**Above-elbow prosthetic arm with electric work gripper**

**Who and why**
- A public accident insurer buys by tender for people who return to manual work after losing a right arm above the elbow.
- They need to hold tools and workpieces, not a hand that looks real.
- Each arm is fitted to one wearer: 100 a year.

**Work it must do**
- Carry 1 kg at the gripper's tips, with every joint holding its place.
- Elbow from 10° off straight to at least 110° bent, fixed at steps of 20° or less. When fixed it bears 70 N m, as when the wearer leans on the forearm.
- Forearm turns inward and outward by 70° or more. Gripper turns to any side and tilts 40° up and down.
- Jaws open at least 80 mm, shut within 1 s and grip with at least 120 N.
- The grip holds without current, and can be freed with a flat battery.
- 500 grips in a 16-hour day on one charge.

**Size and mass**
- At most 2.2 kg complete.
- Elbow axis to tips 320 to 400 mm, to match the other arm.
- Gripper at most 90 mm wide and thick, to reach into machines.

**Must fit**
- The wearer's cast; the limb ends about 170 mm above the elbow axis.
- 70 mm upper-arm connection; 50 mm quick-change wrist with four concentric contacts, 6 V.
- The clinics' stock of muscle electrodes, 27 x 18 x 9.5 mm, and 25 mm webbing.

**Surroundings and service**
- Indoor workshops: dust, knocks, sweat in the socket. No rain or washing.
- Clinics change worn tips and readjust the joints with hand tools.

**Price and maker**
- Works cost €7,000 an arm; at most €5,000 for tooling in all.
- The maker is an orthopaedic firm with a general machine shop, sheet, plastics, printing and sewing rooms, and outside suppliers for castings, mouldings, heat treatment, coating and electronics.

The designer's answer:

**What the loads come to**

The tips stand 359 mm from the elbow axis. One kilogram there gives 3.5 N m at the elbow. I allow 0.65 kg of gripper at 0.28 m and 0.3 kg of forearm at 0.1 m, which brings it to about 5.6 N m. That is the working load. The 70 N m of a leaning wearer is twelve times as much and sizes the elbow.

**1. The elbow locks; it has no motor**

To lift this load from 60° below level to 33° above takes 5.6 x 1.41 = 7.9 J. At 50% efficiency that is 0.73 mAh from 6 V, and 300 lifts would take 220 mAh. A lock takes none and costs less, so the gripper has the only motor. The wearer swings the forearm up and locks it by a shoulder cable.

**2. A tooth, not a brake**

A steel friction brake of 22 mm radius would need 70 / (0.022 x 0.15) = 21 kN of clamping. A tooth at 21 mm radius carries 70 / 0.021 = 3.3 kN. The sector has eight notches 17° apart, from 5° to 124° of flexion. The bar's pivot lies square to the tooth's radius, so the load runs straight along the bar. Its 5 mm pin is in double shear: 3,330 / 39 = 85 MPa. Sector, bar, cam and pawl are 42CrMo4 at 45 HRC.

A four-lobed cam on an eight-tooth ratchet lifts and drops the bar on alternate pulls, so one cable does both. The lever's 17 mm arm swings 68°, which draws 2 x 17 x sin 34° = 19 mm of wire.

**3. Turning the forearm without loosening**

The turntable is a cork disc under two disc springs: 1,010 N x 0.4 x 17.4 mm = 7 N m if the cork takes all of it, above the 5.6 needed. Cork alone would be crushed at its edge by bending, so a laminate ring round it takes that load and limits the squeeze to 0.1 mm. The base plate bears on this ring at about 28.3 mm radius. The joint therefore stays shut to 1,010 x 0.0283 = 29 N m. At 70 N m the stud pulls 2.5 kN and the springs give. A pin in a curved groove stops the turn at ±80°, which protects the leads.

**4. Shells that fit one person**

A mould for a wearer's shape would serve once. A hand laminate needs a plaster form for each arm, and its brackets must be added afterwards. I sinter shells and socket in PA12, with a 2.5 mm basic wall, so electrode keyholes, nut pockets and bridges for the cable ties come with them. The ten standard plastic pieces are sintered too, because ten moulds would not fit in €5,000.

The socket is separate from the outer shell. Electrode leads and the lock cable's housing run between them, and the socket can be replaced when the limb changes. A hose leads the donning sock, and sweat, from its end to a port in front.

**5. A wrist that holds but comes off**

Six sprung balls in twelve hollows click every 30°. With about 22 N each on 45° flanks at 19.5 mm they hold 2.6 N m, and friction brings it to about 3; 1 kg on a gripper tilted 45° asks about 1 N m. Three unevenly spaced pins run in the spigot's groove and meet their ways out only at 165°, between two clicks. Two catches must be pressed as well. The four contacts are also the slip ring, so the wrist turns without end.

The tilt is a fork on 28.9 mm trunnions, clamped by disc springs to slip at about 5 N m, against 1.4 N m from payload and gripper.

**6. Fast to the work, then strong**

The jaws are 62 mm from pivot to tip pivot and swing 50° each: 2 x 62 x sin 50° = 95 mm. Links keep the tips parallel.

For 120 N the two jaws need 2 x 120 x 0.062 = 14.9 N m. At one fast ratio of 725:1 and 45% efficiency the motor would have to give 46 mN m, and it stalls at 11.5. At 6,450:1 alone, shutting would take 7 s. I therefore buy a reducer that shifts from 90:1 to 800:1 on contact, between a 3.1:1 belt and a 26/10 gear pair. At 0.95 A the motor gives 6.1 mN m: 6.1 x 6,450 x 0.45 = 17.7 N m, or about 140 N on each tip. The pinion then carries 6.8 N m, against the reducer's 7.5. At 50% efficiency it would be 7.6, so the board's current limit must be set from the measured efficiency. The reducer's brake holds the grip without current.

Motor and reducer lie side by side. In line, the 24 mm motor would start at the reducer's face, 30 mm from the middle. With the 4.5 mm hand wheel on top and 36.5 mm on the other side, the gripper would be 95 mm thick, over the limit. A hand wheel on the reducer's input and a release lever work the jaws when the battery is flat.

**7. Leads past moving joints**

The electrode leads cross the elbow outside in a sleeved loop, 320 mm from tie to tie, with slack for elbow and turntable. Ties inside both shells take the pull. The lock cable's housing rises inside the upper arm and ends behind the front tab.

**Making**

- Sintered PA12, painted: shells, socket, covers, battery frame, gripper back, palm guard, jaw shells, grip inserts, hand wheel and release lever.
- Milled 7075: yoke, lock cage, fork, gripper frames, jaw cores. Pin holes are reamed for dowels.
- Milled and hardened 42CrMo4: lock sector, locking bar, ratchet cam and pawl. The shaft is ground hexagon bar.
- Hobbed and case-hardened 16MnCr5: pinion and jaw sectors.
- Laser-cut: stainless saddle, bronze links and friction washers, leather tabs, cork and laminate.
- Turned bronze: jaw, tip and tilt bushes.
- Bought: motor, reducer, belt, electrodes, 6 V 300 mAh pack, wrist contacts, plain bushes, ball plungers, webbing and screws.

**Assembly and service**

1. Build the lock on its cage and screw it under the base plate with the stud.
2. Add the yoke with its bushes and sector, then the cover and sleeves.
3. Bond saddle and wrist ring into the forearm, slide it over the elbow, push the shaft through and screw on the caps.
4. Stack cork, thrust ring, turntable ring, springs and nut; set the friction; bond on the upper shell.
5. Fit electrodes to the socket, tie their leads under it, swing it in, add the hose, screws, tabs and harness.
6. Tie the leads in the forearm, fit the battery frame, wrist plug and coupling.
7. Build the gripper, couple it at 165° and clip in the battery.

For service the hose pulls out through the socket, and a 13 mm socket wrench on an extension reaches the turntable's nut. Each tip comes off with two screws.

**Check against the brief**

- Mass 2.2 kg: estimated at 2.0 kg without the elbow's damper, which leaves 0.2 kg for it; to be weighed with it.
- Reach 320 to 400 mm: met, 359 mm.
- Gripper 90 mm: met, 80 mm thick over wheel and lever guard, 68 mm across the shut jaws.
- Room under the limb: met; the socket's cup begins about 160 mm above the elbow axis, and the turntable's stud below it ends at 71 mm.
- 1 kg at the tips: elbow, wrist and tilt hold by calculation; friction to be tested. The turntable is not shown to hold: its laminate ring takes part of the 1,010 N at lower friction than cork, and that share must be worked out.
- Elbow 10° to 110°, steps of 20°: met, 5° to 124° in 17° steps.
- 70 N m: to be tested. The hardened bar pin holds at 85 MPa. Bending at the sector's notches, the bar's tooth and the shaft, and the screws of lock cage and yoke, must still be worked out; the turntable gapes at this load, and the bonds of saddle and turntable ring to the nylon shells are unproven.
- Forearm turn 70°, tilt 40°: met, 80° and 45° each way. Gripper turn: met, endless.
- Opening 80 mm: met, 95 mm.
- Shut in 1 s: 50° at 62°/s is 0.8 s; to be tested.
- Grip 120 N: about 140 N calculated; the 45% efficiency is to be tested.
- Hold without current, free when flat: met by brake and release lever.
- 500 grips: 3 s at 0.45 A is 0.38 mAh, so 188 mAh, plus 32 mAh for the electrodes, from 300. The board's own draw is not counted; to be tested.
- Interfaces: met, with 70 mm turntable, 50 mm wrist, four contacts, 6 V, standard electrodes and webbing. The socket's shape must be taken from each wearer's cast and tried on.
- Dust, knocks and sweat: to be tested. The wrist has no seal; if dust reaches its contacts, the spigot needs a sealing ring.
- Clinic service: met; two screws free each tip, the 13 mm nut sets the turntable, and two screws under the board cover set the tilt.
- €7,000 and €5,000 tooling: not costed. The single motor, the mechanical elbow and sintering without moulds serve them.

Two weak spots stay open. The turntable gapes above 29 N m: before release its clamping must rise to 2.5 kN, or a retaining ring must take the bending. The tilt slips if a heavy handle hangs in the jaws: the buyer must say what such handles weigh, and above 5 N m the tilt needs a lock.

A third is a hazard to the wearer, so safe unlocking is missed: an unlocked forearm swings freely, so a pull of the cable at the wrong moment drops gripper and tool onto the wearer's leg or other hand. Let go at the level with 1 kg, it gathers 5.6 J on about 0.18 kg m², and the tips come down at 2.8 m/s. Before any arm goes to a wearer, a one-way damper at the elbow must slow the fall and leave the lift free, and the drop must be tried with 1 kg at the tips. To keep the tips to 0.5 m/s it has to brake 5.6 N m at 1.4 rad/s. Its size, its hold on yoke and forearm and the room for it must still be worked out, as yoke and lock nearly fill the elbow's cover; the model that follows does not have the damper yet.

design.py (build123d, millimetres) builds the pieces and their assembly, and ends with product, the parts list, where each made piece names the folder of its shop programs. Its other words: bodies: what moves as one, the first standing still; joins: how the copies of a body hold; joints: a tree, each at 0 in the pose drawn; after: joints that move first; flexible: thin and springy; stops: copies that meet at the end of a range; loops: pins that close a linkage; couples: gears, screws, belts and cables; followers: pushed along until they touch; springs: their two ends; cables: drawn only; order: each copy with the way it comes from, and how far; show: about six seconds of the product at work; stands: false if it is held, hung or bolted down; mounted: what a wall, door or bench holds; along: threaded on before the wire is fixed; tube: a soft hose that may be pinched shut; carries: the load of its use; yearly: how many are made in a year; spec: the ratings, loads, sizes and flows of such a product; drives: what moves each axis; tools: tool points with their payload; unit: two parts of one bought reducer or screw; harnesses: wires and cables with their ends, holds and runs, cut to length. Part 1 of 4:

FILE: design.py
"""Right above-elbow prosthesis: socket, friction turntable, locking elbow, quick-change wrist and electric work gripper.

Flat pieces are drawn as seen from the arm's outer side: X forward, Y up, Z outward.
"""
import math
from functools import cache

from build123d import *


# ---- Axes, from the elbow axis
ELBOW_HEIGHT = 52
WRIST_X, WRIST_Z = 199, -18
WRIST_TO_TILT = 38
TURNTABLE_RANGE = 80
EXTENSION, FLEXION = 85, 34  # from the right angle: 5 to 124 degrees; at 125 the rim of this forearm's crook lies on the upper arm
TILT_RANGE = 45
JAW_RANGE = 50  # 95 mm between the tips

# ---- Shop sizes
LEAD = 0.4  # lead-in chamfer
PLAY = 0.05  # running fit
PRESS = 0.02  # interference of turned pins
DOWEL_OVER, DOWEL_FIT = 0.008, 0.01  # m6 dowels are oversize as sold, so their seats are reamed only this much under
GAP = 0.2  # beside printed pieces, and between faces that pass
KEY_DEPTH = 0.6  # nylon is blasted and primed where it is bonded, and the resin fills grooves on both sides of the joint
CLEARANCE = {2: 2.4, 2.5: 2.9, 3: 3.4, 4: 4.5}
SUNK_HEAD = 2.24  # ISO 10642 head, in diameters
CAP_HEAD = {2: 3.8, 3: 5.5}  # ISO 4762

# ---- Upper arm. Its sections fan out about a line beside the armpit, from level to the nearly upright mouth.
WALL = 2.5
SOCKET_TURN = -12
FAN_Y, FAN_Z = 60, 226
# height of the line, fan angle, inner and outer radius, rear, front, radius where rear and front are widest, apex, fullness inside and outside
ARM = [(50, 0, 25, 95, -35, 35, 60, 60, 0, 2, 2),
       (83, 0, 22, 98, -38, 38, 60, 60, 0, 2, 2),
       (116, 0, 20, 100, -41, 39, 60, 60, -1, 2, 2),
       (149, 0, 19, 102, -44, 40, 60, 60, -2, 2, 2),
       (181, 1, 18, 104, -47, 41, 61, 61, -3, 2, 2),
       (208, 7, 17, 106, -50, 42, 62, 62, -4, 2, 2),
       (222, 19, 17, 112, -52, 42, 64, 63, -5, 2, 2),
       (FAN_Z, 33, 17, 127, -52, 42, 68, 67, -5, 2.1, 2.1),
       (FAN_Z, 46, 17, 148, -52, 43, 74, 73, -5, 2.2, 2.25),
       (FAN_Z, 56, 17, 167, -54, 44, 78, 78, -6, 2.3, 2.35),
       (FAN_Z, 65, 18, 179, -58, 47, 80, 80, -8, 2.4, 2.3),
       (FAN_Z, 73, 19, 184, -65, 55, 82, 76, -11, 2.5, 2.15),
       (FAN_Z, 80, 21, 185, -76, 68, 88, 72, -15, 2.6, 2)]
SEAM_Z, SEAM_W, SEAM_DEPTH = 371, 0.8, 0.4  # seam under the shoulder cap
BRIM_TRIM = [(43, 246), (63, 268), (79, 304)]  # the shell is cut back here, and the socket's brim shows
ACCESS_D, ACCESS_Z, ACCESS_ANGLE, ACCESS_DEPTH = 20, 79, -28, 14
HOSE_D, HOSE_BEND, HOSE_SEAT, HOSE_TOP = 23, 40, 8, 164.5  # pull-in tube from the socket's end to that port
HOSE_SLOPE, HOSE_GRIP = 25, 0.3  # it falls toward the port, and is a push fit at both ends
LEAD_HOLE_D = 9.5  # bare holes: the sleeve guards the leads, and a tie inside each shell takes the pull
UPPER_LEAD_AT, UPPER_LEAD_WAY = (-8, -36, 77), (-0.15, 0.65, 0.75)
FORE_LEAD_AT, FORE_LEAD_WAY = (60, -30, 7), (0.8, 0.6, 0.05)
ELBOW_LOOP = [(-4, 29, 105), (-12, 22, 84), (-22, 10, 88), (-22, -3, 104), (-15, -18, 98), UPPER_LEAD_AT, (-5, -45, 58), (10, -46, 12), (22, -47, -4), (38, -44, -4), FORE_LEAD_AT, (78, -20, 5)]
LOOP_LENGTH = 320  # from tie to tie: it reaches round the elbow at any angle with the turntable at either stop
SOCKET_TIE_AT, FOREARM_TIE_AT, TIE_HEIGHT, LEAD_D = (-4, 21, 149), (104, 0, -8), 3.5, 6.4  # tie bridges under the socket and the battery's opening
BIGHT = [(58, 12, 6), (48, 18, 14), (42, 21, 9), (44, 21, -3), (56, 22, -14)]
BIGHT_START, BIGHT_TIE_AT = (73, 3, -2), (80, 0, -18)  # where their sleeve begins, and their tie bridge on the far wall
GUIDE_AT, GUIDE_WAY, GUIDE_D, GUIDE_LENGTH = (18.5, 30, 160), (0.15, 0.06, 1), 9, 6  # an eye in the shell holds the lock cable's housing
HOUSING_ROOM, HOUSING_END, HOUSING_LEAN = 4, (-5, 31, -5), 8  # it rises in front of the socket, and ends behind the front tab
# points along the housing, each with its way: it rises inside the shell, with 4.5 of slack for the turntable and no bend under R40
HOUSING_RISE = [((10.7, 18, 105), (0.14, 0.26, 1)), (GUIDE_AT, GUIDE_WAY), ((27, 23, 210), (0.24, -0.35, 1)), ((37, 6.6, 255), (0.15, -0.25, 1)),
                ((42.4, 7.3, 300), (0.16, 0.25, 1)), ((47.8, 15, 327), (0.18, 0.29, 1))]
SOCKET_SCREW_Z, SOCKET_SCREW_ANGLES = 282, (-68, -148)
NUT_D, NUT_FLANGE, NUT_FLANGE_T, NUT_LENGTH, NUT_DEPTH = 6.4, 10, 1.5, 5, 4.4  # the hexagon flange lies in a pocket of the socket
SEAT_D, TAB_SEAT, SEAT_WASHER = 9.5, 2, (4.3, 9, 0.8)  # ISO 7089 M4
SCREW_SEAT = NUT_LENGTH - NUT_DEPTH  # the nut's barrel comes through the shell, so screw and washer tighten on steel

# ---- Inner socket: its own cup, then the upper arm's sections and a flared brim
SOCKET = [(160, 0, 46, 72, -16, 10, 59, 59, -3, 2, 2),
          (168, 0, 34, 81, -26, 20, 59, 59, -3, 2, 2),
          (184, 0, 27, 90, -33, 26, 60, 60, -3, 2, 2),
          (201, 2, 24, 97, -38, 30, 61, 61, -4, 2, 2),
          (215, 9, 21, 104, -43, 34, 63, 63, -4, 2, 2),
          (223, 20, 19, 112, -48, 37, 66, 65, -5, 2, 2),
          (FAN_Z, 33, 18, 126, -51, 38, 69, 68, -5, 2, 2.1),
          *[(*row[:5], row[5] - HOUSING_ROOM, *row[6:]) for row in ARM[8:]],
          (FAN_Z, 85, 22, 184, -80, 70, 88, 70, -18, 2.65, 1.95)]
SOCKET_GAP, SOCKET_END_AT = 1.2, (-1.5, 0.5)
ELECTRODE = (27, 18, 9.5)  # standard active electrode
ELECTRODE_Z, LEG_D, LEG_LENGTH, LEG_HEIGHT = 198, 3, 5, 5.5

# ---- Harness
WEBBING, WEBBING_T = 25, 1.2
TAB_LENGTH, TAB_T, TAB_LAP = 48, 3, 28
FRONT_TAB_AT, REAR_TAB_AT = (59, 327), (-60, 328)
HARNESS_Y, CROSS_Z, LOOP_END = 40, 490, (420, 655)
# points along the strap, each with the way across it; above the cross strap it goes on, 1.4 m in all, to cross the wearer's back and loop round the other armpit
STRAP = [((62, 24, 395), (1, 0.3, 0.1)), ((49, 33, 435), (1, 0, 0.15)), ((46, HARNESS_Y, 472), (1, 0, 0)), ((48, HARNESS_Y, 512), (1, 0, -0.1)),
         ((60, 58, 555), (1, -0.1, -0.2)), ((74, 120, 595), (0.9, -0.1, -0.45)), ((88, 230, 628), (0.45, 0.2, -0.9)), ((88, 350, 650), (0, 0, -1)),
         *[((x, *LOOP_END), (0, 0, -1)) for x in (50, -30)],
         ((-68, 350, 650), (0, 0, -1)), ((-68, 230, 628), (-0.45, 0.2, -0.9)), ((-56, 120, 595), (-0.9, -0.1, -0.45)), ((-45, 58, 555), (-1, -0.1, -0.2)),
         ((-34, HARNESS_Y, 510), (-1, 0, -0.1)), ((-31, HARNESS_Y, 477), (-1, 0, 0)), ((-43, 43, 437), (-0.55, 0.85, 0.1)), ((-65, 47, 395), (-0.35, 1, 0))]
CROSS_X = (-42, 56)
STRAP_LAP, STRAP_BUCKLE = (16, 20), 42  # the sections between which the webbing is box-stitched behind the elastic, 40 mm, and where the buckle sits
BUCKLE, BUCKLE_BAR, BUCKLE_BAR_X, BUCKLE_BITE, STRAP_TAIL = (34, 31, 8.4), 3, 4.5, 0.2, 28
HANGER_W, HANGER_T, HANGER_LENGTH, HANGER_X, HANGER_Z = 17, 5, 18, 46.5, 475  # behind the front strap
HANGER_FOOT, HANGER_BAR, HANGER_SCREW, HANGER_TAPE = 4, 4, (2.5, 6), (8, 0.8, 16)

# ---- Turntable
TURNTABLE_D = 70  # standard upper arm connection
BASE_D, BASE_T, BASE_TOP = 61, 4, 44
BASE_UNDER = BASE_TOP - BASE_T
CORK_D, CORK_T, CORK_SQUEEZE = 51, 1.5, 0.1
THRUST_RING = (52, 67, 2)  # bore, outside, thickness
RING_Z = BASE_TOP + CORK_T - CORK_SQUEEZE
RING_STEP = BASE_TOP + THRUST_RING[2] - RING_Z  # centres the thrust ring
RING_RIM, RING_FLOOR, RING_HEIGHT, RING_SEAT, RING_BORE = 4.6, 8.5, 16, 65, 60
RING_TIE = (9, 12, 63)  # groove that keys the bond: from, to, root
TURN_BUSH = (8, 10, 9.5, 15)  # bore, outside, length, flange
BUSH_FLANGE_T = 1
STUD_D, STUD_HEAD, STUD_HEAD_T, STUD_LENGTH, STUD_THREAD = 8, 14, 2.5, 31, 13
TURN_STOP_R, TURN_STOP_D, TURN_STOP_LENGTH, TURN_GROOVE = 18.5, 5, 16, 3.4
WASHER = (8.4, 16, 1.6)  # ISO 7089 M8
TURN_SPRING = (8.2, 16, 0.9, 0.99)  # DIN 2093 A16: bore, outside, thickness, height as squeezed from 1.25; 1010 N, and the turntable slips at 7 N m
YOKE_SCREWS = [(x, y) for x in (-11, 11) for y in (-TURN_STOP_R, TURN_STOP_R)]
CAGE_SCREW_X, CAGE_SCREW_Y = (-11.5, -0.5), 9.5
CAGE_SCREWS = [(x, y) for x in CAGE_SCREW_X for y in (-CAGE_SCREW_Y, CAGE_SCREW_Y)]

# ---- Elbow
BALL_R, BALL_Z, BALL_WALL, BALL_FLAT, BALL_SHOULDER = 33, -4, 2, 25.3, 26
YOKE_R, YOKE_HALF, YOKE_IN, YOKE_OUT, YOKE_SOLE = 21, 17, 15, 22, -20
YOKE_WINDOW, YOKE_WINDOW_Y = 16, 21
BRIDGE_TOP, BRIDGE_FRONT = -11, 3
LEDGE_UNDER, LEDGE_FRONT = -13.3, 5.4  # takes the sector once the bumper has given a quarter
BUMPER_D, BUMPER_T, BUMPER_Y = 6, 3, -16.7
COVER_SCREWS = [(-2, -7), (-2, 7)]
RIM_SCREW_ANGLE, RIM_SCREW_Z, RIM_THREAD = -104, 41.8, 4.2
ELBOW_BUSH = (16, 18, 12, 24)
HEXAGON, HEXAGON_PLAY, SHAFT_D, SHAFT_NOSE, SHAFT_THREAD = 12, 0.02, 13.6, 2, 12
SLEEVE_FLANGE, SLEEVE_PILOT = 21, 1
SADDLE_IN, SADDLE_T, SADDLE_EYE, SADDLE_LENGTH, SADDLE_END, SADDLE_BAND = 26, 3, 12, 64, 3, (39, 51)
SADDLE_OUT = SADDLE_IN + SADDLE_T
SADDLE_KEYS, SADDLE_KEY_D = [(x, -3.5) for x in (30, 43, 56)], 6  # plugs of resin through the arms and into the shell
CAP_D, CAP_BOSS, CAP_SEAT, CAP_CROWN = 28, 17, 32.5, 4.5

# ---- Elbow lock
SECTOR_R, SECTOR_HUB, SECTOR_T, SECTOR_END = 22, 10.5, 8, 161
NOTCHES, NOTCH_PITCH, NOTCH_W, NOTCH_ROOT, NOTCH_TAPER = 8, 17, 3, 19.2, 3  # the taper locks itself
LOCK_ANGLE, LOCK_R = 65, 21  # where the bar's tooth stands
FLEX_STOP_R, FLEX_STOP_D = 15.5, 6
BAR_REACH, BAR_HUB, BAR_PIN, BAR_LIFT, TOOTH_DEPTH = 30, 5.5, 5, 4.85, 0.9
TOOTH_FILLET = 1  # the tooth's root fillets stand clear above the notch's corners
CAM_ON_BAR = (41.5, 6.5)
CAM_TIP, CAM_ROOT, LOBE_R, NOSE_R, NOSE_ANGLE = 7.5, 3.6, 1, 4.5, 123
RATCHET_TEETH, RATCHET_TIP, RATCHET_ROOT, RATCHET_FACE = 8, 6.5, 4.4, 192
RATCHET_STEP, RATCHET_FILLET = 360 / RATCHET_TEETH, 0.55
SPINDLE_D = 4
LEVER_ARM, LEVER_ANGLE, LEVER_SWING, LEVER_FACE, LEVER_T, LUG_HEIGHT = 17, 214, 68, -9, 2.5, 4.2  # 19 mm of cable, drawn straight up
LOST_MOTION = 20  # the lever turns so far before the pawl meets its tooth
EYE_D, EYE_T, EYE_GATE, SLIT_W, SLIT_D, SLIT_ANGLE = 6, 4.2, 1.6, 1.3, 12, -60
PAWL_R, PAWL_ANGLE, PAWL_LENGTH, PAWL_NOSE, PAWL_HUB, PAWL_T, PAWL_PIN = 10, 260, 6.8, 0.8, 2.6, 3.8, 2.5
PAWL_TAIL, PAWL_SEAT, LUG_SEAT, SPRING_POCKET = 4.3, -0.5, -5.5, 2.8
HOOK_R, HOOK_ANGLE, HOOK_D, HOOK_Z, ANCHOR_AT = 10.5, 147, 2.5, -6.55, (-22, 20)
HOOK_LENGTH, HOOK_GROOVE, HOOK_NECK = 10, 1, 1.8
CAGE_IN, CAGE_WALL, CAGE_OUT, CAGE_PLATE_OUT = 4.2, 11.7, 14.7, 12.7
CAGE_REAR, CAGE_FRONT, CAGE_UNDER = -25, 26.8, 16.5
CAGE_BLOCK = [(-19, 24), (1.5, 28.5), (4, 34)]  # its underside, above return spring and lever
BAR_SEAT_Z, BAR_SEAT_D = 31, 5.5
BAR_SPRING = dict(wire=0.6, outer=5, active_coils=6, free_length=11.5, fitted_length=BASE_UNDER - BAR_SEAT_Z, ends="closed")
PAWL_SPRING = dict(wire=0.25, outer=2.5, active_coils=6, free_length=7.5, fitted_length=PAWL_SEAT - LUG_SEAT, ends="closed")
NIPPLE_D, WIRE_D, HOUSING_D = 3, 1, 3.5
FERRULE_AT = (7, EYE_T / 2 - LEVER_FACE)  # in the base plate, over the nipple's path
FERRULE_D, FERRULE_LENGTH, FERRULE_BORE, FERRULE_MOUTH, FERRULE_SEAT = 4, 3.8, 1.5, 2.6, 1
FERRULE_CUP, FERRULE_TOP = 6, 9  # the housing is bonded 8 deep in it

# ---- Forearm: x, half width, bottom, top, height of the widest line, fullness
FOREARM = [(-15, 32, -39, 28, -3, 2.8), (5, 34, -44, 29, -4, 2.8), (32, 35, -45, 29, -6, 2.6), (64, 35, -46, 27, -9, 2.3),
           (100, 33, -46, 23, -11, 2.2), (136, 31, -45, 18, -13, 2.1), (170, 28, -45, 13, -16, 2), (WRIST_X, 27, -45, 9, WRIST_Z, 2)]
CROOK = [(38, 14), (54, 19.5), (66, 33)]
BATTERY_AT, BATTERY_SLOPE = (115, 0, 27), 6
BATTERY_X, BATTERY_W, BATTERY_DEPTH, LID_T = (-36, 37), 24, 16, 3.5
FRAME_X, FRAME_W, FRAME_SEAT, FRAME_WALL = (-39, 46), 30, -9.5, 1.5
LATCH_W, LATCH_T, LATCH_Z, BARB, TOE, TOE_W, BATTERY_SWING = 10, 2, -6, 0.8, 1.5, 18, 15
LATCH_ROOT, LATCH_TRAVEL = -26, 2  # the latch frees at 3 N; at its stop the barb has withdrawn 1.6
TOWER_X, TOWER_W, TOWER_FOOT = 33.7, 17, -29  # the latch stands in a tower under the frame's floor
THUMB_LENGTH, THUMB_RISE = 6, 1.5
PACK_DOT_X, PACK_DOT_D = -22, 2
FRAME_SCREWS, FRAME_SCREW, FRAME_SCREW_SEAT, FRAME_FOOT = [(-33, 0), (29.5, 0)], (2.9, 6.5), -19, -20.5
FRAME_LUGS = (10, 25)  # their widths, rear and front
EJECTOR_AT, EJECTOR_SPRING = (19, 0), dict(wire=0.5, outer=7, active_coils=5, free_length=14, fitted_length=7, ends="closed")  # lifts the freed pack 7 mm
CONTACTS, CONTACT_D, CONTACT_LENGTH = [(-26, -3), (-26, 3)], 3, 7

# ---- Wrist, along its axis from the forearm's end
WRIST_D = 50  # standard adult wrist
WRIST_RIM, WRIST_RIM_T, WRIST_BORE, WRIST_FLOOR, WRIST_BACK = 52, 2.5, 46, -13, -17
WRIST_CIRCLE, WRIST_TIE = 19.5, (-10, -7, 48.6)
INSERT_SCREW_ANGLES, INSERT_COUNTERBORE = (60, 180, 300), 5.8
PLUNGER_ANGLES, DETENTS, DETENT_D = (30, 90, 150, 210, 240, 330), 12, 2.4  # the balls bear on the 45 degree flanks, and hold 3 N m
PLUNGER_D, PLUNGER_LENGTH, PLUNGER_BALL, PLUNGER_STROKE = 5, 12, 3, 0.9
RETAINER_ANGLES, RETAINER_D, RETAINER_Z, RETAINER_R = (0, 120, 270), 4, -4.5, 12.8
RELEASE_ANGLE, WAY_OUT_END = 165, -3.5  # half-way between two detents
RAMP_TOP, RAMP_FOOT, RAMP_DEPTH = 3, 1.4, 1  # half widths and depth of the 32 degree ramps at each way out
MARK_ANGLE, MARK_D, MARK_DEPTH = 60, 1.5, 0.5  # a dot on the ring and one on the spigot meet at the release angle
CATCH_W, CATCH_IN, CATCH_OUT, CATCH_NECK, CATCH_BUTTON, CATCH_TRAVEL = 5, 12.8, 15.8, 14.4, 27.5, 1.4
CATCH_GROOVE, CATCH_WINDOW, CATCH_SLOT = (-1.5, 1.2, 32.2), 8.3, 3.6
CATCH_PLAY = 1  # more than the 0.8 that the balls can push, so their thrust never reaches the hooks
CATCH_SPRING = dict(wire=0.4, outer=3.3, active_coils=4.5, free_length=6.6, fitted_length=5, ends="closed")
SPIGOT_D, SPIGOT_BORE, SPIGOT_END, SPIGOT_FLANGE, SPIGOT_FACE, SPIGOT_FLOOR = 30, 22, -11, 2.6, 5.1, 2.1
SPIGOT_SHOULDER, PILOT_D, PILOT_LENGTH = 20.6, 8, 2.5
FORK_SCREW, FORK_SCREW_ROOM, BUSH_SCREW_ANGLE, BUSH_SCREW_Z = 4.8, 8.2, 30, -8.5
PLUG_D, PLUG_FLANGE, PLUG_FLANGE_T, PLUG_BACK = 22, 32, 1.5, -27
PLUG_PEG_AT, PLUG_PEG_D = (0, 13.7), 2.5
PLUG_SOCKETS = [(5.8, 6, 4.7, 4.5), (0, 6.2, 3.6, 3), (-5.2, 6.2, 3.6, 3)]  # JST PH 2 and two ZH 3: place, width, height, depth
CONTACT_RINGS, CONTACT_STEP, COAX_BUSH = (10, 8, 6, 4), 1.8, (-10.5, -1.5)
WIRE_HOLE = 6

# ---- Gripper body, from the tilt axis
BODY_R, BODY_SHOULDER, BODY_FRONT, NOSE_X, PALM_R = 27.5, 32, (41, 11), 39, 12
FRAME_IN, FRAME_OUT, CUP_FLOOR, CUP_TOP = 15.5, 18.5, 30, 32
TRUNNION_D, TRUNNION_END, TILT_BUSH_D, TILT_BUSH_T = 29, 22.2, 31, 2.8
FORK_W, FORK_IN, FORK_OUT, FORK_SADDLE = 35, 19, 22, 28.2
FORK_FOOT = SPIGOT_FACE - WRIST_TO_TILT
LINING_T, PRESSURE_T = 0.5, 1.5
FRICTION_SCREWS = [(0, -9.5), (0, 9.5)]
TILT_SPRING = (4.2, 8, 0.4, 0.45)  # DIN 2093 A8, squeezed from 0.6; two nested pairs give 840 N, and the tilt slips at 5 N m
TILT_STOP_X, TILT_STOP_T = (-15.5, -6), 3  # lugs along the fork's edge at each end of its swing
POSTS, POST_D, POST_THREAD = [(-8, 20), (-8, -20), (44, 0)], 7, 8
LEAD_PASS, MOTOR_PASS = (-10.5, 0), (35, 0)
CLIP_T, CLIP_BORE = 4, 1.9
COVER_WALL, COVER_FACE, HUMP_FACE, BOARD_COVER_FACE, NOSE_FACE = 1.5, 35, 38.5, 29.5, 22
WHEEL_COVER_SCREW, HUMP_X, HUMP_R, SCOOP_D = (28, -14), 24.5, 13, 11
BLISTER_X, BLISTER, BLISTER_RISE = 27.5, (7.5, 10), 1.2  # oval swelling over the motor
WHEEL_D, WHEEL_T, WHEEL_Z, HOLLOWS, HOLLOW_R, HOLLOW_CIRCLE, HOLLOW_TURN = 37, 4.5, 38.9, 6, 7, 19.5, 5
CLUTCH_D, CLUTCH_T, CLUTCH_STUB, CLUTCH_STUB_LENGTH = 22, 1, 9.8, 3.7  # greased, it slips at 0.02 N m, the reducer's rating in low gear
WAVE_WASHER = (10, 12.6, 0.2, 0.8)  # bore, outside, thickness, height as squeezed to 15 N
E_CLIP = (8, 16, 1)  # DIN 6799: groove, outside, thickness
BOARD_SCREWS, BOARD_UNDER, BOARD_T = [(25, -21), (25, 21)], 21, 1
BOARD_OUTLINE = [(19.5, 25), (29.5, 25), (38, 10), (38, 3), (30, 3)]
SUPPLY_SOCKET_AT, MOTOR_SOCKET_AT = (24.3, -11), (25.2, 0)  # on the board
SWITCH_AT, SWITCH, SWITCH_TRAVEL = (32, 10.5), (8.6, 4.4, 4.5), 2
SWITCH_PINS, SWITCH_LEGS = (-2, 0, 2), (-4.1, 4.1)
RELEASE_X, RELEASE_Z, RELEASE_LENGTH, RELEASE_W, RELEASE_T, RELEASE_SWING, RELEASE_PIN = -14, -33.5, 28, 8, 3, 5, 2
RELEASE_HEEL, GUARD_FACE, GUARD_WALL, WELL_X, WELL_D = 6, -36.5, 2.8, 8, 18  # rim and finger well round the lever

# ---- Grip drive: belt 3.1, reducer 90 (800 on contact), pinion 26/10
MOTOR_X, MOTOR_D, MOTOR_LENGTH, MOTOR_SHAFT, MOTOR_BOSS, MOTOR_CUP = 29, 17, 24, 2, 6, 20.5
MOTOR_SCREWS = [(MOTOR_X, -6), (MOTOR_X, 6)]
REDUCER_D, REDUCER_LENGTH, REDUCER_RATIO, INPUT_D, INPUT_FLAT, OUTPUT_D = 26, 25, 90, 4, 1.5, 6
REDUCER_SCREWS = [(x, y) for x in (-6.5, 6.5) for y in (-6.5, 6.5)]
PINION_BUSH = (6, 8, 6, 12)
OUTPUT_SOCKET, PINION_SHANK, PINION_JOURNAL, RELEASE_PIN_LENGTH = 10, 5.2, 5.7, 41.5
BELT_D, BELT_Z, SMALL_PITCH, LARGE_PITCH, GROOVE_D = 1.5, 33.7, 4.6, 14.25, 2  # the belt is stretched 6%
PULLEY_HALF, PULLEY_TOP, PULLEY_HUB, SET_SCREW_Z, SET_SCREW = 1.4, 4.5, 14, 2.6, (2, 3)
MODULE, PINION_TEETH, PINION_SHIFT, JAW_TEETH, JAW_SHIFT, BACKLASH = 1.25, 10, 0.4, 26, -0.2, 0.05
PINION_Z, PINION_T, PINION_TIP = -15.3, 14.5, 15.8  # it carries 1090 N at full grip; its teeth are topped to keep a land
IDLE_T, SECTOR_FACE = 4.5, 15.2  # the pinion runs beside the idle sector's teeth
DRIVE_SPAN, IDLE_SPAN = (-7.5, 1.5), (-5, 2)  # pitches to each side of the point where the jaws mesh
RIM_R, WEB_R, LUG_T = 10, 14, 4  # each sector's rim reaches round the jaw's core

# ---- Jaws, from their pivots
JAW_AT, JAW_LENGTH, JAW_PIN, JAW_BUSH, JAW_COLLAR, COLLAR_T = (16.2, 16), 62, 5, 8, 9.5, 2
CORE_T, CORE_R, CORE_BELLY = 8, 6.5, -5
GEAR_DOWEL, GEAR_DOWEL_D, SECTOR_BOSS, SECTOR_NECK = (10, 0), 4, 6.5, 5.2  # the neck passes the link's eye
LINK_AT, LINK_PIN, LINK_W, LINK_EYE, LINK_T, LINK_Z = (-4, 8), 4, 5, 7, 2.5, 10.2  # one on each side of a tip, 590 N each at most
TIP_BUSH, TIP_COLLAR, TIP_LINK_PIN = 7, 9, 26
JAW_HALF, JAW_R, JAW_TAIL, KNUCKLE_R, JAW_WALL, JAW_SCREW_X, JAW_SCREW_SEAT = 15, 18, -9.5, 24, 1.8, 27, 12
PEG_X, PEG_D = 44, 4  # locates the grip insert
HOOK_SCREW_X, HOOK_INSERT, KEY_HOLE = 50, (3, 4, 6), 3  # a screw from the palm holds the shell down with 230 N when a handle lies in the hook
LIP_AT, LIP_R, LINK_ROOM = (58.5, -4), 21.5, 12.4  # corner and reach of the hook's solid lips, and the height that the links swing to
GRIP_FACE = [(36, -11.5), (39, -10), (41, -11), (43, -9.5), (45, -10.5), (47, -9), (49.5, -10.5), (52.5, -8), (55.5, -11), (58, -11.5)]
CARRIER_T, CLEVIS_W, CLEVIS_X, TIP_PIN = 20, 13.8, 8, 4
CARRIER = [(0, -CORE_R), (14, -11), (14, -15), (30.5, -15), (30.5, -8), (18.5, 5), (-3, 11.35)]
TIP_X, TIP_Y, TIP_T, TIP_SCREW, PAD_T = (17, 43.5), (-15, -8), 10, (22.5, -11.5), 1


# ---- Features and outlines that several pieces share

def polar(r, angle, about=(0, 0)):
    return about[0] + r * math.cos(math.radians(angle)), about[1] + r * math.sin(math.radians(angle))


def level(z):
    return Plane.XY.offset(z)


def boss(d, z0, z1, *spots, mode=Mode.ADD):
    with Locations(*[(x, y, (z0 + z1) / 2) for x, y in spots or [(0, 0)]]):
        Cylinder(d / 2, abs(z1 - z0), mode=mode)


def hole(d, z0, z1, *spots):
    boss(d, z0, z1, *spots, mode=Mode.SUBTRACT)


def countersink(d, z, *spots, way=1):
    """A 90 degree cone, d across in the face at z; way is -1 in a face that looks down."""
    with Locations(*[(x, y, z - way * d / 4) for x, y in spots or [(0, 0)]]):
        Cone(*(0, d / 2)[::way], d / 2, mode=Mode.SUBTRACT)


def block(xs, ys, zs, mode=Mode.ADD):
    with Locations(tuple(sum(span) / 2 for span in (xs, ys, zs))):
        Box(*(abs(b - a) for a, b in (xs, ys, zs)), mode=mode)


def both(half):
    return -half, half


def disc(r, *spots, mode=Mode.ADD):
    with Locations(*spots):
        Circle(r, mode=mode)


def patch(xs, ys, r=0, mode=Mode.ADD):
    with Locations((sum(xs) / 2, sum(ys) / 2)):
        if r:
            RectangleRounded(xs[1] - xs[0], ys[1] - ys[0], r, mode=mode)
        else:
            Rectangle(xs[1] - xs[0], ys[1] - ys[0], mode=mode)


def outline(*corners, mode=Mode.ADD):
    area = sum(a[0] * b[1] - a[1] * b[0] for a, b in zip(corners, corners[1:] + corners[:1]))
    Polygon(*(corners if area > 0 else corners[::-1]), align=None, mode=mode)


def pear(large, small, apart):
    """Two rounds on the X axis, joined by their tangents."""
    angle = math.degrees(math.acos((large - small) / apart))
    with BuildSketch(mode=Mode.PRIVATE) as shape:
        with BuildLine():
            rear = CenterArc((0, 0), large, angle, 360 - 2 * angle)
            front = CenterArc((apart, 0), small, -angle, 2 * angle)
            Line(rear @ 1, front @ 0)
            Line(front @ 1, rear @ 0)
        make_face()
    return shape.sketch


def arc_slot(r, start, end, width, about=(0, 0), mode=Mode.ADD):
    SlotArc(Edge.make_three_point_arc(*[polar(r, angle, about) for angle in (start, (start + end) / 2, end)]), width, mode=mode)


def round_off(sketch, r, *corners):
    """Fillets the sketch's corners nearest the given points."""
    fillet([sketch.vertices().sort_by_distance((*corner, 0))[0] for corner in corners], r)


def turn(*profile, mode=Mode.ADD):
    """Revolves a profile of (diameter, z) points about Z."""
    with BuildSketch(Plane.XZ, mode=Mode.PRIVATE) as section:
        outline(*[(d / 2, z) for d, z in profile])
    revolve(section.sketch, Axis.Z, mode=mode)


def tie_groove(start, end, root):
    turn((root, start), (2 * root, start), (2 * root, end), (root, end), mode=Mode.SUBTRACT)


def tie_bridge(place):
    with Locations(place):
        block(both(5), both(2), (-TIE_HEIGHT, 1))
        block(both(2.5), both(2), (1.5 - TIE_HEIGHT, -GAP), mode=Mode.SUBTRACT)


def hexagon(flats, z0, z1, mode=Mode.SUBTRACT):
    with BuildSketch(level(z0), mode=Mode.PRIVATE) as section:
        RegularPolygon(flats / 2, 6, major_radius=False)
    extrude(section.sketch, z1 - z0, mode=mode)


def gear(teeth, shift=0.0):
    """Involute outline at 20 degrees, with a tooth on +X."""
    pressure, pitch = math.radians(20), MODULE * teeth / 2
    base, root, tip = pitch * math.cos(pressure), pitch + (shift - 1.25) * MODULE, pitch + (shift + 1) * MODULE
    thickness = MODULE * (math.pi / 2 + 2 * shift * math.tan(pressure)) - BACKLASH

    def half(r):
        angle = math.acos(min(base / r, 1))
        return math.degrees(thickness / 2 / pitch + math.tan(pressure) - pressure - math.tan(angle) + angle)

    radii = [base + (tip - base) * k for k in (0, 0.1, 0.3, 0.6, 1)]
    with BuildSketch(mode=Mode.PRIVATE) as wheel:
        with BuildLine():
            for at in (360 * k / teeth for k in range(teeth)):
                for flank in (-1, 1):
                    Line(polar(root, at + flank * half(base)), polar(base, at + flank * half(base)))
                    Spline(*[polar(r, at + flank * half(r)) for r in radii])
                CenterArc((0, 0), tip, at - half(tip), 2 * half(tip))
                CenterArc((0, 0), root, at + half(base), 360 / teeth - 2 * half(base))
        make_face()
    return wheel.sketch


# ---- Sculpted skins

def blend(rows):
    """The rows, and one half-way between each two on a curve that never overshoots."""
    rates = [[v - u for u, v in zip(a, b)] for a, b in zip(rows, rows[1:])]
    slopes = [rates[0], *([2 * p * q / (p + q) if p * q > 0 else 0 for p, q in zip(a, b)] for a, b in zip(rates, rates[1:])), rates[-1]]
    halves = [[(a + b) / 2 + (p - q) / 8 for a, b, p, q in zip(rows[k], rows[k + 1], slopes[k], slopes[k + 1])] for k in range(len(rates))]
    return [row for pair in zip(rows, halves) for row in pair] + [rows[-1]]


def oval(angle, fullness):
    c, s = polar(1, angle)
    return polar((abs(c) ** fullness + abs(s) ** fullness) ** (-1 / fullness), angle)


def arm_ring(z, fan, inner, outer, rear, front, rear_at, front_at, apex, full_inside, full_outside):
    points, centre, middle = [], (front + rear) / 2, (outer + inner) / 2
    for angle in range(-90, 270, 15):
        c, s = oval(angle, full_outside if 0 < angle < 180 else full_inside)
        widest = (front_at + rear_at) / 2 + c * (front_at - rear_at) / 2
        out, up = polar(middle + s * (outer - middle) + (widest - middle) * (1 - s * s), fan)
        points.append(Vector(centre + c * (front - centre) + (apex - centre) * max(s, 0) ** 2, FAN_Y - out, z + up).rotate(Axis.Z, SOCKET_TURN))
    return points


def forearm_ring(x, half, low, high, widest, fullness):
    spots = [oval(angle, fullness) for angle in range(-90, 270, 15)]
    return [Vector(x, half * c, widest + s * (high - widest if s > 0 else widest - low)) for c, s in spots]


def skin(rings, depth):
    """The solid lofted through flat rings of points, depth under their surface."""
    wires = []
    for k, ring in enumerate(rings):
        before, after, count, third = rings[max(k - 1, 0)], rings[min(k + 1, len(rings) - 1)], len(ring), len(ring) // 3
        square = (ring[third] - ring[0]).cross(ring[2 * third] - ring[0])
        points = []
        for i, point in enumerate(ring):
            along = ring[(i + 1) % count] - ring[i - 1]
            inward, normal = square.cross(along).normalized(), (after[i] - before[i]).cross(along).normalized()
            points.append(point + inward * depth / max(abs(inward.dot(normal)), 0.35))
        ways = [(8 * (points[(i + 1) % count] - points[i - 1]) - (points[(i + 2) % count] - points[i - 2])) / 12 for i in range(count)]
        wires.append(Wire([Edge.make_spline((points * 2)[i:i + third + 1], [ways[i], ways[(i + third) % count]], parameters=list(range(third + 1)), scale=False)
                           for i in range(0, count, third)]))
    return Solid.make_loft(wires)


@cache
def arm_skin(depth=0.0):
    return skin([arm_ring(*row) for row in blend(ARM)], depth)


@cache
def socket_skin(depth=0.0):
    return skin([arm_ring(*row) for row in blend(SOCKET)], WALL + SOCKET_GAP + depth)


@cache
def forearm_skin(depth=0.0):
    return skin([forearm_ring(*row) for row in blend(FOREARM)], depth)


def seat(body, start, way):
    """The tangent plane where a ray first meets a skin: Z outward, Y up."""
    point, normal = min(((p, n) for p, n in body.find_intersection_points(Axis(start, way)) if (p - Vector(start)).dot(Vector(way)) > 0),
                        key=lambda hit: (hit[0] - Vector(start)).length)
    return Plane(point, x_dir=Vector(0, 0, 1).cross(normal), z_dir=normal)


# ---- Places worked out from the sizes

SCREW_SEATS = [seat(arm_skin(), (0, 0, SOCKET_SCREW_Z), (*polar(1, angle), 0)) for angle in SOCKET_SCREW_ANGLES]
TAB_SEATS = [seat(arm_skin(), (x, -FAN_Y, z), (0, 1, 0)) for x, z in (FRONT_TAB_AT, REAR_TAB_AT)]
ELECTRODE_SEATS = [seat(socket_skin(), (-3, 0, ELECTRODE_Z), (*polar(1, SOCKET_TURN + angle), 0)).offset(-WALL - 1) for angle in (0, 180)]
ACCESS_WAY = polar(1, ACCESS_ANGLE)
HOSE_FALL = math.tan(math.radians(HOSE_SLOPE))
ACCESS = Plane(seat(arm_skin(), (*SOCKET_END_AT, ACCESS_Z), (*ACCESS_WAY, 0)).origin, z_dir=(*ACCESS_WAY, -HOSE_FALL))
GUIDE = Plane(GUIDE_AT, z_dir=GUIDE_WAY)
HOUSING_STOP = TAB_SEATS[0].location * Pos(HOUSING_END) * Rot(0, 0, -HOUSING_LEAN) * Rot(90, 0, 0)
SOCKET_TIE = Plane(SOCKET_TIE_AT, x_dir=(0, 0, -1), z_dir=(0, -1, 0)).location
FOREARM_TIE = seat(forearm_skin(WALL), FOREARM_TIE_AT, (0, -1, 0)).location
BIGHT_TIE = seat(forearm_skin(WALL), BIGHT_TIE_AT, (0, 1, 0)).location
BATTERY_PLACE = Pos(BATTERY_AT) * Rot(0, BATTERY_SLOPE, 0)
RIM_SCREW = Rot(0, 0, RIM_SCREW_ANGLE) * Pos(0, 0, RIM_SCREW_Z) * Plane.YZ.location
BAR_TURN = LOCK_ANGLE - 90
BAR_AT = polar(-BAR_REACH, BAR_TURN, polar(LOCK_R, LOCK_ANGLE))
CAM_AT = polar(CAM_ON_BAR[0], BAR_TURN, polar(CAM_ON_BAR[1], LOCK_ANGLE, BAR_AT))
FLEX_STOP_AT = polar(FLEX_STOP_R, SECTOR_END + FLEXION + math.degrees(math.asin(FLEX_STOP_D / 2 / FLEX_STOP_R)))
PAWL_AT, HOOK_AT, EYE_AT = polar(PAWL_R, PAWL_ANGLE), polar(HOOK_R, HOOK_ANGLE), polar(LEVER_ARM, LEVER_ANGLE)
SLIT_AT = polar(SLIT_D / 2 - 0.9, LEVER_ANGLE + SLIT_ANGLE, EYE_AT)
PAWL_REST = Vector(polar(RATCHET_TIP, RATCHET_FACE + RATCHET_STEP)) - Vector(PAWL_AT)  # to the tooth that the pawl lies on
PAWL_TURN = math.degrees(math.atan2(PAWL_REST.Y, PAWL_REST.X) + math.asin(PAWL_NOSE / PAWL_REST.length))
RETURN_SPAN = Vector(CAM_AT) + Vector(HOOK_AT) - Vector(ANCHOR_AT)
# Music wire, wound without initial tension: 2.3 to 7.7 N at the cable. Its lengths are those between the two pins; inside its hooks it is 4.3 longer.
RETURN_SPRING = dict(wire=0.6, outer=4.5, active_coils=38, free_length=25.5, fitted_length=round(RETURN_SPAN.length - HOOK_D, 2), ends="hooks")
JAW_PIVOTS = [(JAW_AT[0], y) for y in both(JAW_AT[1])]
LINK_PIVOTS = [(JAW_AT[0] + LINK_AT[0], y) for y in both(JAW_AT[1] + LINK_AT[1])]
JAW_PITCH, JAW_TIP = 360 / JAW_TEETH, MODULE * (JAW_TEETH / 2 + 1 + JAW_SHIFT)
MESH_ANGLE = math.degrees(math.atan2(JAW_AT[1], JAW_AT[0]))
PINION_TURN = MESH_ANGLE + 180 / PINION_TEETH - (90 - MESH_ANGLE) * JAW_TEETH / PINION_TEETH
INSERT_SCREWS = [polar(WRIST_CIRCLE, angle) for angle in INSERT_SCREW_ANGLES]
PLUNGERS = [polar(WRIST_CIRCLE, angle) for angle in PLUNGER_ANGLES]
FORK_SCREWS = [(x, y) for x in both(FORK_SCREW) for y in both(FORK_SCREW)]
BALL_PRESSED = round(WRIST_RIM_T + PLUNGER_STROKE + PLUNGER_BALL / 2 * (math.sqrt(2) - 1) - SPIGOT_FLANGE - DETENT_D / 2, 2)  # as it sits in a detent
CLIP_Z = PULLEY_TOP + CLUTCH_T + WAVE_WASHER[3]
CLIP_GROOVE = (CLIP_Z - PLAY, CLIP_Z + E_CLIP[2], E_CLIP[0])
WAYS_OUT = [angle - RELEASE_ANGLE for angle in RETAINER_ANGLES]
GROOVE_FLANK = RETAINER_Z - RETAINER_D / 2 - PLAY  # the flank that the retainers bear on
RAMP = [(-RAMP_TOP, GROOVE_FLANK), (-RAMP_FOOT, GROOVE_FLANK - RAMP_DEPTH), (RAMP_FOOT, GROOVE_FLANK - RAMP_DEPTH), (RAMP_TOP, GROOVE_FLANK)]
MOUTH = [(x, SPIGOT_END + GROOVE_FLANK - z) for x, z in RAMP]  # each way out is flared alike at the spigot's end
RING_MARK = Rot(0, 0, MARK_ANGLE) * Pos(WRIST_RIM / 2, 0, (WRIST_RIM_T - LEAD) / 2) * Plane.YZ.location
SPIGOT_MARK = Rot(0, 0, MARK_ANGLE - RELEASE_ANGLE) * Pos(WRIST_D / 2, 0, (SPIGOT_FLANGE + SPIGOT_FACE) / 2) * Plane.YZ.location
BUSH_SCREW = Rot(0, 0, BUSH_SCREW_ANGLE) * Pos(0, 0, BUSH_SCREW_Z) * Plane.YZ.location


# ---- Upper arm and harness

def make_upper_shell():
    """Shoulder cap, wings and upper arm."""
    foot = ARM[0][0]
    with BuildPart() as shell:
        add(arm_skin())
        with Locations(HOUSING_STOP):
            boss(2 * FERRULE_D + 1, -FERRULE_LENGTH, 22)
        with BuildPart(mode=Mode.SUBTRACT):
            add(arm_skin(WALL))
            with Locations(ACCESS):
                hole(HOSE_D + 3, *both(ACCESS_DEPTH))
            with Locations(GUIDE):
                hole(GUIDE_D, *both(GUIDE_LENGTH / 2))
        with BuildPart(mode=Mode.SUBTRACT):
            boss(4 * FAN_Y, SEAM_Z, SEAM_Z + SEAM_W)
            add(arm_skin(SEAM_DEPTH), mode=Mode.SUBTRACT)
        boss(TURNTABLE_D - 1, foot, RING_Z + RING_HEIGHT)
        hole(RING_SEAT + GAP, foot, RING_Z + RING_HEIGHT)
        hole(RING_SEAT + GAP + 2 * KEY_DEPTH, RING_Z + RING_TIE[0], RING_Z + RING_TIE[1])
        with BuildSketch(Plane.XZ):
            with BuildLine():
                ThreePointArc(*BRIM_TRIM)
                Polyline(BRIM_TRIM[-1], (90, BRIM_TRIM[-1][1]), (90, BRIM_TRIM[0][1]), BRIM_TRIM[0])
            make_face()
        extrude(amount=-2 * FAN_Y, mode=Mode.SUBTRACT)
        with Locations(ACCESS):  # port for the donning sock
            hole(HOSE_D - HOSE_GRIP, -ACCESS_DEPTH, -HOSE_SEAT)
            hole(ACCESS_D, *both(ACCESS_DEPTH))
            countersink(HOSE_D + 1, -ACCESS_DEPTH, way=-1)
        with Locations(Plane(UPPER_LEAD_AT, z_dir=UPPER_LEAD_WAY)):
            hole(LEAD_HOLE_D, *both(14))
        with Locations(GUIDE):
            hole(HOUSING_D + 1, *both(GUIDE_LENGTH / 2))
        with Locations(HOUSING_STOP):
            hole(FERRULE_CUP + 0.5, 0, 24)
            hole(FERRULE_D + 0.1, -2 * FERRULE_LENGTH, 0)
        for seats, height in ((SCREW_SEATS, SCREW_SEAT), (TAB_SEATS, TAB_SEAT)):
            with Locations(*seats):
                boss(SEAT_D, -WALL / 2, height)
                hole(NUT_D + GAP, -2 * WALL, SCREW_SEAT)
                hole(CLEARANCE[4], -WALL, 2 * WALL)
    return shell.part


def make_inner_socket():
    """Follows the wearer's limb, with a window and two brackets for each electrode; their leads are tied to its tongue before it goes in."""
    length, width, _ = ELECTRODE
    with BuildPart() as socket:
        with Locations(*SCREW_SEATS, *TAB_SEATS):  # pads that reach the shell
            boss(NUT_FLANGE + 4.5, -4 * WALL, 0)
        add(arm_skin(WALL + GAP / 2), mode=Mode.INTERSECT)
        add(socket_skin())
        with Locations(*ELECTRODE_SEATS):
            block(both(4), both(length / 2 + LEG_LENGTH), (-1, LEG_HEIGHT + 2))
        with Locations(SOCKET_TIE):
            block((-28, 5), both(4), (0, WALL))
        tie_bridge(SOCKET_TIE)
        boss(HOSE_D + 3, HOSE_TOP - 4, SOCKET[2][0], SOCKET_END_AT)
        add(socket_skin(WALL), mode=Mode.SUBTRACT)
        hole(HOSE_D - HOSE_GRIP, SOCKET[0][0] - 1, SOCKET[2][0], SOCKET_END_AT)
        for place in ELECTRODE_SEATS:
            with BuildSketch(place.offset(-2 * WALL)):
                RectangleRounded(width + 2 * GAP, length + 2 * GAP, 4)
            extrude(amount=8 * WALL, mode=Mode.SUBTRACT)
            with BuildSketch(Plane(place.offset(LEG_HEIGHT).origin, x_dir=place.z_dir, z_dir=place.y_dir)):  # the rubber legs squeeze into a keyhole
                Circle((LEG_D + GAP) / 2)
                outline((0, -1), (3, -1.5), (3, 1.5), (0, 1))
            extrude(amount=length / 2 + LEG_LENGTH + GAP, both=True, mode=Mode.SUBTRACT)
        with Locations(*SCREW_SEATS, *TAB_SEATS):
            hole(NUT_D + GAP, -4 * WALL, 0)
        with BuildSketch(*[place.offset(-NUT_DEPTH) for place in SCREW_SEATS + TAB_SEATS]):
            RegularPolygon((NUT_FLANGE + GAP) / 2, 6, major_radius=False)
        extrude(amount=-3 * WALL, mode=Mode.SUBTRACT)
    return socket.part


def make_pull_in_tube():
    """Guides the donning sock, and sweat, out past the turntable.

    It pulls out by hand through the socket; a 13 mm socket wrench on an extension then goes straight down its hole to the turntable's nut."""
    end = ACCESS.offset(-HOSE_SEAT).origin
    reach = math.dist((end.X, end.Y), SOCKET_END_AT)
    with BuildPart() as tube:
        with BuildLine(Plane.XZ) as path:
            FilletPolyline((0, HOSE_TOP), (0, end.Z + reach * HOSE_FALL), (reach, end.Z), radius=HOSE_BEND)
        with BuildSketch(level(HOSE_TOP)):
            Circle(HOSE_D / 2)
            Circle(ACCESS_D / 2, mode=Mode.SUBTRACT)
        sweep(path=path.wire())
    return tube.part


def make_setting_nut():
    with BuildPart() as nut:
        hexagon(NUT_FLANGE, -NUT_FLANGE_T, 0, mode=Mode.ADD)
        turn((0, 0), (NUT_D, 0), (NUT_D, NUT_LENGTH - 0.3), (NUT_D - 0.6, NUT_LENGTH), (0, NUT_LENGTH))
        hole(4, -NUT_FLANGE_T, NUT_LENGTH)
    return nut.part


def make_tab():
    with BuildPart() as tab:
        with BuildSketch():
            Circle(WEBBING / 2)
            patch(both(WEBBING / 2), (0, TAB_LENGTH - WEBBING / 2))
            fillet(vertices().group_by(Axis.Y)[-1], 7)
            Circle(CLEARANCE[4] / 2, mode=Mode.SUBTRACT)
        extrude(amount=TAB_T)
    return tab.part


@cache
def strap_sections():
    """Planes across the way from behind the front tab, round the wearer, to the rear tab."""
    top = TAB_LENGTH - WEBBING / 2
    front, rear = ([(place.from_local_coords((0, y, TAB_SEAT - WEBBING_T / 2)), place.x_dir * way) for y in (top - TAB_LAP, top)]
                   for place, way in zip(TAB_SEATS, (1, -1)))
    rows = blend(blend([(*point, *across) for point, across in (*front, *STRAP, *rear[::-1])]))
    points = [Vector(row[:3]) for row in rows]
    sections = []
    for k, row in enumerate(rows):
        along, across = (points[min(k + 1, len(rows) - 1)] - points[max(k - 1, 0)]).normalized(), Vector(row[3:])
        sections.append(Plane(points[k], x_dir=across - along * across.dot(along), z_dir=along))
    return sections


def buckle_place():
    return Pos(strap_sections()[STRAP_BUCKLE].origin) * Plane.XZ.location * Pos(0, 0, (BUCKLE_BAR + WEBBING_T) / 2)


def strap_length(sections, bar=0):
    """A stretch of webbing; with bar, its end is led round the buckle's front (1) or rear (-1) bar."""
    reach = (strap_sections()[STRAP_BUCKLE].origin - strap_sections()[STRAP_BUCKLE + 1].origin).length
    with BuildPart() as strap:
        add(Solid.make_loft([Wire.make_rect(WEBBING, WEBBING_T, place) for place in sections]))
        if bar:
            with BuildSketch(Plane(buckle_place() * Rot(0, 0, 90 - 90 * bar) * Plane.XZ.location)):
                for r, mode in ((BUCKLE_BAR / 2 + WEBBING_T, Mode.ADD), (BUCKLE_BAR / 2, Mode.SUBTRACT)):
                    disc(r, (BUCKLE_BAR_X, 0), mode=mode)
                    patch((BUCKLE_BAR_X, STRAP_TAIL), both(r), mode=mode)
                patch((reach, STRAP_TAIL), (-BUCKLE_BAR, 0), mode=Mode.SUBTRACT)
            extrude(amount=WEBBING / 2, both=True)
    return strap.part


def make_front_strap():
    """It stretches by a sixth when the wearer drops the shoulder, and the hanger above it draws the lock cable."""
    return strap_length(strap_sections()[:STRAP_LAP[1] + 1])


def make_harness_strap():
    """Its end laps behind the front strap; one box of stitches goes through both and the cross strap."""
    start, end = STRAP_LAP
    lap = [Plane(Pos(0, WEBBING_T) * place.location) for place in strap_sections()[start:end + 3]]
    return strap_length(lap + strap_sections()[end + 3:STRAP_BUCKLE], bar=1)


def make_rear_strap():
    """Its tail is drawn through the buckle to fit the wearer."""
    return strap_length(strap_sections()[STRAP_BUCKLE + 1:], bar=-1)

def make_buckle():
    length, width, height = BUCKLE
    with BuildPart() as buckle:
        with BuildSketch():
            RectangleRounded(length, width, 2)
            Rectangle(length - 2 * BUCKLE_BAR, WEBBING + 1, mode=Mode.SUBTRACT)
        extrude(amount=height / 2, both=True)
        block(both(length), both((WEBBING + 1) / 2), (-height, BUCKLE_BAR / 2 + WEBBING_T), mode=Mode.SUBTRACT)
        block([x - BUCKLE_BAR_X for x in both(BUCKLE_BAR)], both(width / 2), (BUCKLE_BAR / 2 + WEBBING_T - BUCKLE_BITE, height / 2))  # this rung nips the rear strap
        with Locations(Plane.XZ):
            boss(BUCKLE_BAR, *both(width / 2), *[(x, 0) for x in both(BUCKLE_BAR_X)])
    return buckle.part


def hanger_outline():
    with BuildSketch(mode=Mode.PRIVATE) as plate:
        patch(both(HANGER_W / 2), (-HANGER_FOOT, HANGER_LENGTH), 2)
        patch(both(HANGER_TAPE[0] / 2 + 0.5), (HANGER_FOOT, HANGER_LENGTH - HANGER_BAR), 0.5, mode=Mode.SUBTRACT)
    return plate.sketch


def make_cable_hanger():
    """A set screw clamps the lock wire, whose spare end lies in the window."""
    with BuildPart() as hanger:
        extrude(hanger_outline(), HANGER_T)
        with Locations(Plane.XZ):
            hole(FERRULE_BORE, *both(HANGER_FOOT), (0, HANGER_T / 2))
        with Locations(Plane.YZ):
            hole(HANGER_SCREW[0], -WIRE_D, HANGER_W, (0, HANGER_T / 2))
    return hanger.part


def make_hanger_tape():
    """A loop round the hanger's top bar; both its tails are sewn to the webbing."""
    width, thickness, tail = HANGER_TAPE
    with BuildPart() as tape:
        with BuildSketch(Plane.YZ):
            patch((HANGER_LENGTH - HANGER_BAR - thickness, HANGER_LENGTH + thickness), (-thickness, HANGER_T + thickness), thickness)
            patch((HANGER_LENGTH, HANGER_LENGTH + tail), (HANGER_T - thickness, HANGER_T + thickness))
            patch((HANGER_LENGTH - HANGER_BAR, HANGER_LENGTH), (0, HANGER_T), mode=Mode.SUBTRACT)
        extrude(amount=width / 2, both=True)
    return tape.part


def make_cross_strap():
    with BuildPart() as strap:
        with BuildSketch():
            patch(CROSS_X, both(WEBBING / 2))
        extrude(amount=1)
    return strap.part


def make_electrode():
    length, width, height = ELECTRODE
    with BuildPart() as electrode:
        with BuildSketch():
            RectangleRounded(width, length, 4)
        extrude(amount=height)
        fillet(electrode.edges().group_by(Axis.Z)[-1], 2)
        for y in (-9, 0, 9):  # skin contacts
            block(both(6), (y - 2, y + 2), (-0.5, 0))
        with Locations(Pos(0, 0, LEG_HEIGHT) * Rot(90, 0, 0)):
            boss(LEG_D, *both(length / 2 + LEG_LENGTH))
    return electrode.part


# ---- Turntable

def make_turntable_ring():
    sweep = TURNTABLE_RANGE - math.degrees(GAP / TURN_STOP_R)
    spigot, cable = THRUST_RING[0] - 2 * GAP, math.degrees(math.atan2(*FERRULE_AT[::-1]))
    with BuildPart() as ring:
        turn((TURN_BUSH[1], 0), (spigot, 0), (spigot, RING_STEP), (TURNTABLE_D - 2 * LEAD, RING_STEP), (TURNTABLE_D, RING_STEP + LEAD),
             (TURNTABLE_D, RING_RIM), (RING_SEAT, RING_RIM),
             (RING_SEAT, RING_HEIGHT - LEAD), (RING_SEAT - 2 * LEAD, RING_HEIGHT), (RING_BORE, RING_HEIGHT), (RING_BORE, RING_FLOOR),
             (TURN_BUSH[1] + 2 * LEAD, RING_FLOOR), (TURN_BUSH[1], RING_FLOOR - LEAD))
        tie_groove(*RING_TIE)
        with BuildSketch():  # the stop pin's track
            arc_slot(TURN_STOP_R, 90 - sweep, 90 + sweep, TURN_STOP_D + 2 * GAP)
        extrude(amount=TURN_GROOVE, mode=Mode.SUBTRACT)
        with BuildSketch():  # the lock cable's ferrule stands in this slot
            arc_slot(math.hypot(*FERRULE_AT), cable - TURNTABLE_RANGE, cable + TURNTABLE_RANGE, FERRULE_CUP + 4 * GAP)
        extrude(amount=RING_FLOOR, mode=Mode.SUBTRACT)
    return ring.part


def make_thrust_ring():
    """Takes the elbow's bending at the rim, 2.5 kN at the lock's limit, and ends the cork's squeeze; the springs hold the joint shut to 29 N m."""
    return washer(*THRUST_RING)


def make_cork_disc():
    """Friction lining inside the thrust ring, drawn unsqueezed. Centred on the stud and keyed by the stop pin, it lifts off the screws under it."""
    with BuildPart() as cork:
        boss(CORK_D, 0, CORK_T)
        hole(STUD_D + 2 * GAP, 0, CORK_T)
        hole(TURN_STOP_D + 2 * GAP, 0, CORK_T, (0, TURN_STOP_R))
        hole(FERRULE_CUP + 1, 0, CORK_T, FERRULE_AT)
    return cork.part


def make_stud():
    """Its flats lie between the cage's walls, and the locking bar's spring sits in its head."""
    with BuildPart() as stud:
        turn((0, 0), (BAR_SEAT_D, 0), (BAR_SEAT_D, -STUD_HEAD_T), (STUD_HEAD, -STUD_HEAD_T), (STUD_HEAD, 0), (STUD_D, 0),
             (STUD_D, STUD_LENGTH - 1), (STUD_D - 2, STUD_LENGTH), (0, STUD_LENGTH))
        block(both(STUD_HEAD), both(CAGE_IN - PLAY), (-STUD_HEAD_T, STUD_LENGTH), mode=Mode.INTERSECT)
    return stud.part


def make_base_plate():
    with BuildPart() as plate:
        boss(BASE_D, 0, BASE_T)
        hole(STUD_D + 0.1, 0, BASE_T)
        hole(TURN_STOP_D - DOWEL_FIT, 0, BASE_T, (0, TURN_STOP_R))
        hole(FERRULE_D + 0.1, 0, BASE_T, FERRULE_AT)
        for d, spots in ((4, YOKE_SCREWS), (3, CAGE_SCREWS)):
            hole(CLEARANCE[d], 0, BASE_T, *spots)
            countersink(SUNK_HEAD * d, BASE_T, *spots)
        with Locations(Pos(0, 0, -BASE_UNDER) * RIM_SCREW):
            hole(2, BASE_D / 2 - RIM_THREAD, BASE_D)
    return plate.part


# ---- Elbow

def make_yoke():
    with BuildPart() as yoke:
        with BuildSketch() as side_view:
            Circle(YOKE_R)
            patch(both(YOKE_HALF), (0, BASE_UNDER))
            patch((-YOKE_R - 1, YOKE_HALF), (YOKE_SOLE, BASE_UNDER), mode=Mode.INTERSECT)
            round_off(side_view, 12, (-YOKE_HALF, 12))
        extrude(amount=YOKE_OUT, both=True)
        with BuildSketch(Plane.YZ):
            patch((BRIDGE_TOP, 2 * BASE_UNDER), both(YOKE_IN), 6.5)
        extrude(amount=YOKE_R, both=True, mode=Mode.SUBTRACT)
        block((LEDGE_FRONT, YOKE_R), (YOKE_SOLE, 0), both(YOKE_IN), mode=Mode.SUBTRACT)
        with BuildSketch(Plane.YZ.offset(BRIDGE_FRONT)):  # the bumper's seat
            patch((2 * YOKE_SOLE, LEDGE_UNDER), both(YOKE_IN), 6.5)
        extrude(amount=YOKE_R, mode=Mode.SUBTRACT)
        hole(ELBOW_BUSH[1], *both(YOKE_OUT))
        for way in (-1, 1):
            countersink(ELBOW_BUSH[1] + 2 * LEAD, way * YOKE_OUT, way=way)
        hole(YOKE_WINDOW, *both(YOKE_OUT), (0, YOKE_WINDOW_Y))
        hole(FLEX_STOP_D - DOWEL_FIT, *both(YOKE_OUT), FLEX_STOP_AT)
        with Locations(Rot(-90, 0, 0)):
            hole(4, BASE_UNDER - 9, BASE_UNDER, *YOKE_SCREWS)
            hole(TURN_STOP_D + PLAY, YOKE_WINDOW_Y, BASE_UNDER, (0, TURN_STOP_R))
            hole(3, YOKE_SOLE, BRIDGE_TOP + 1, *COVER_SCREWS)
        with Locations(Plane.YZ):
            hole(3, BRIDGE_FRONT - 7, BRIDGE_FRONT, (BUMPER_Y, 0))
    return yoke.part
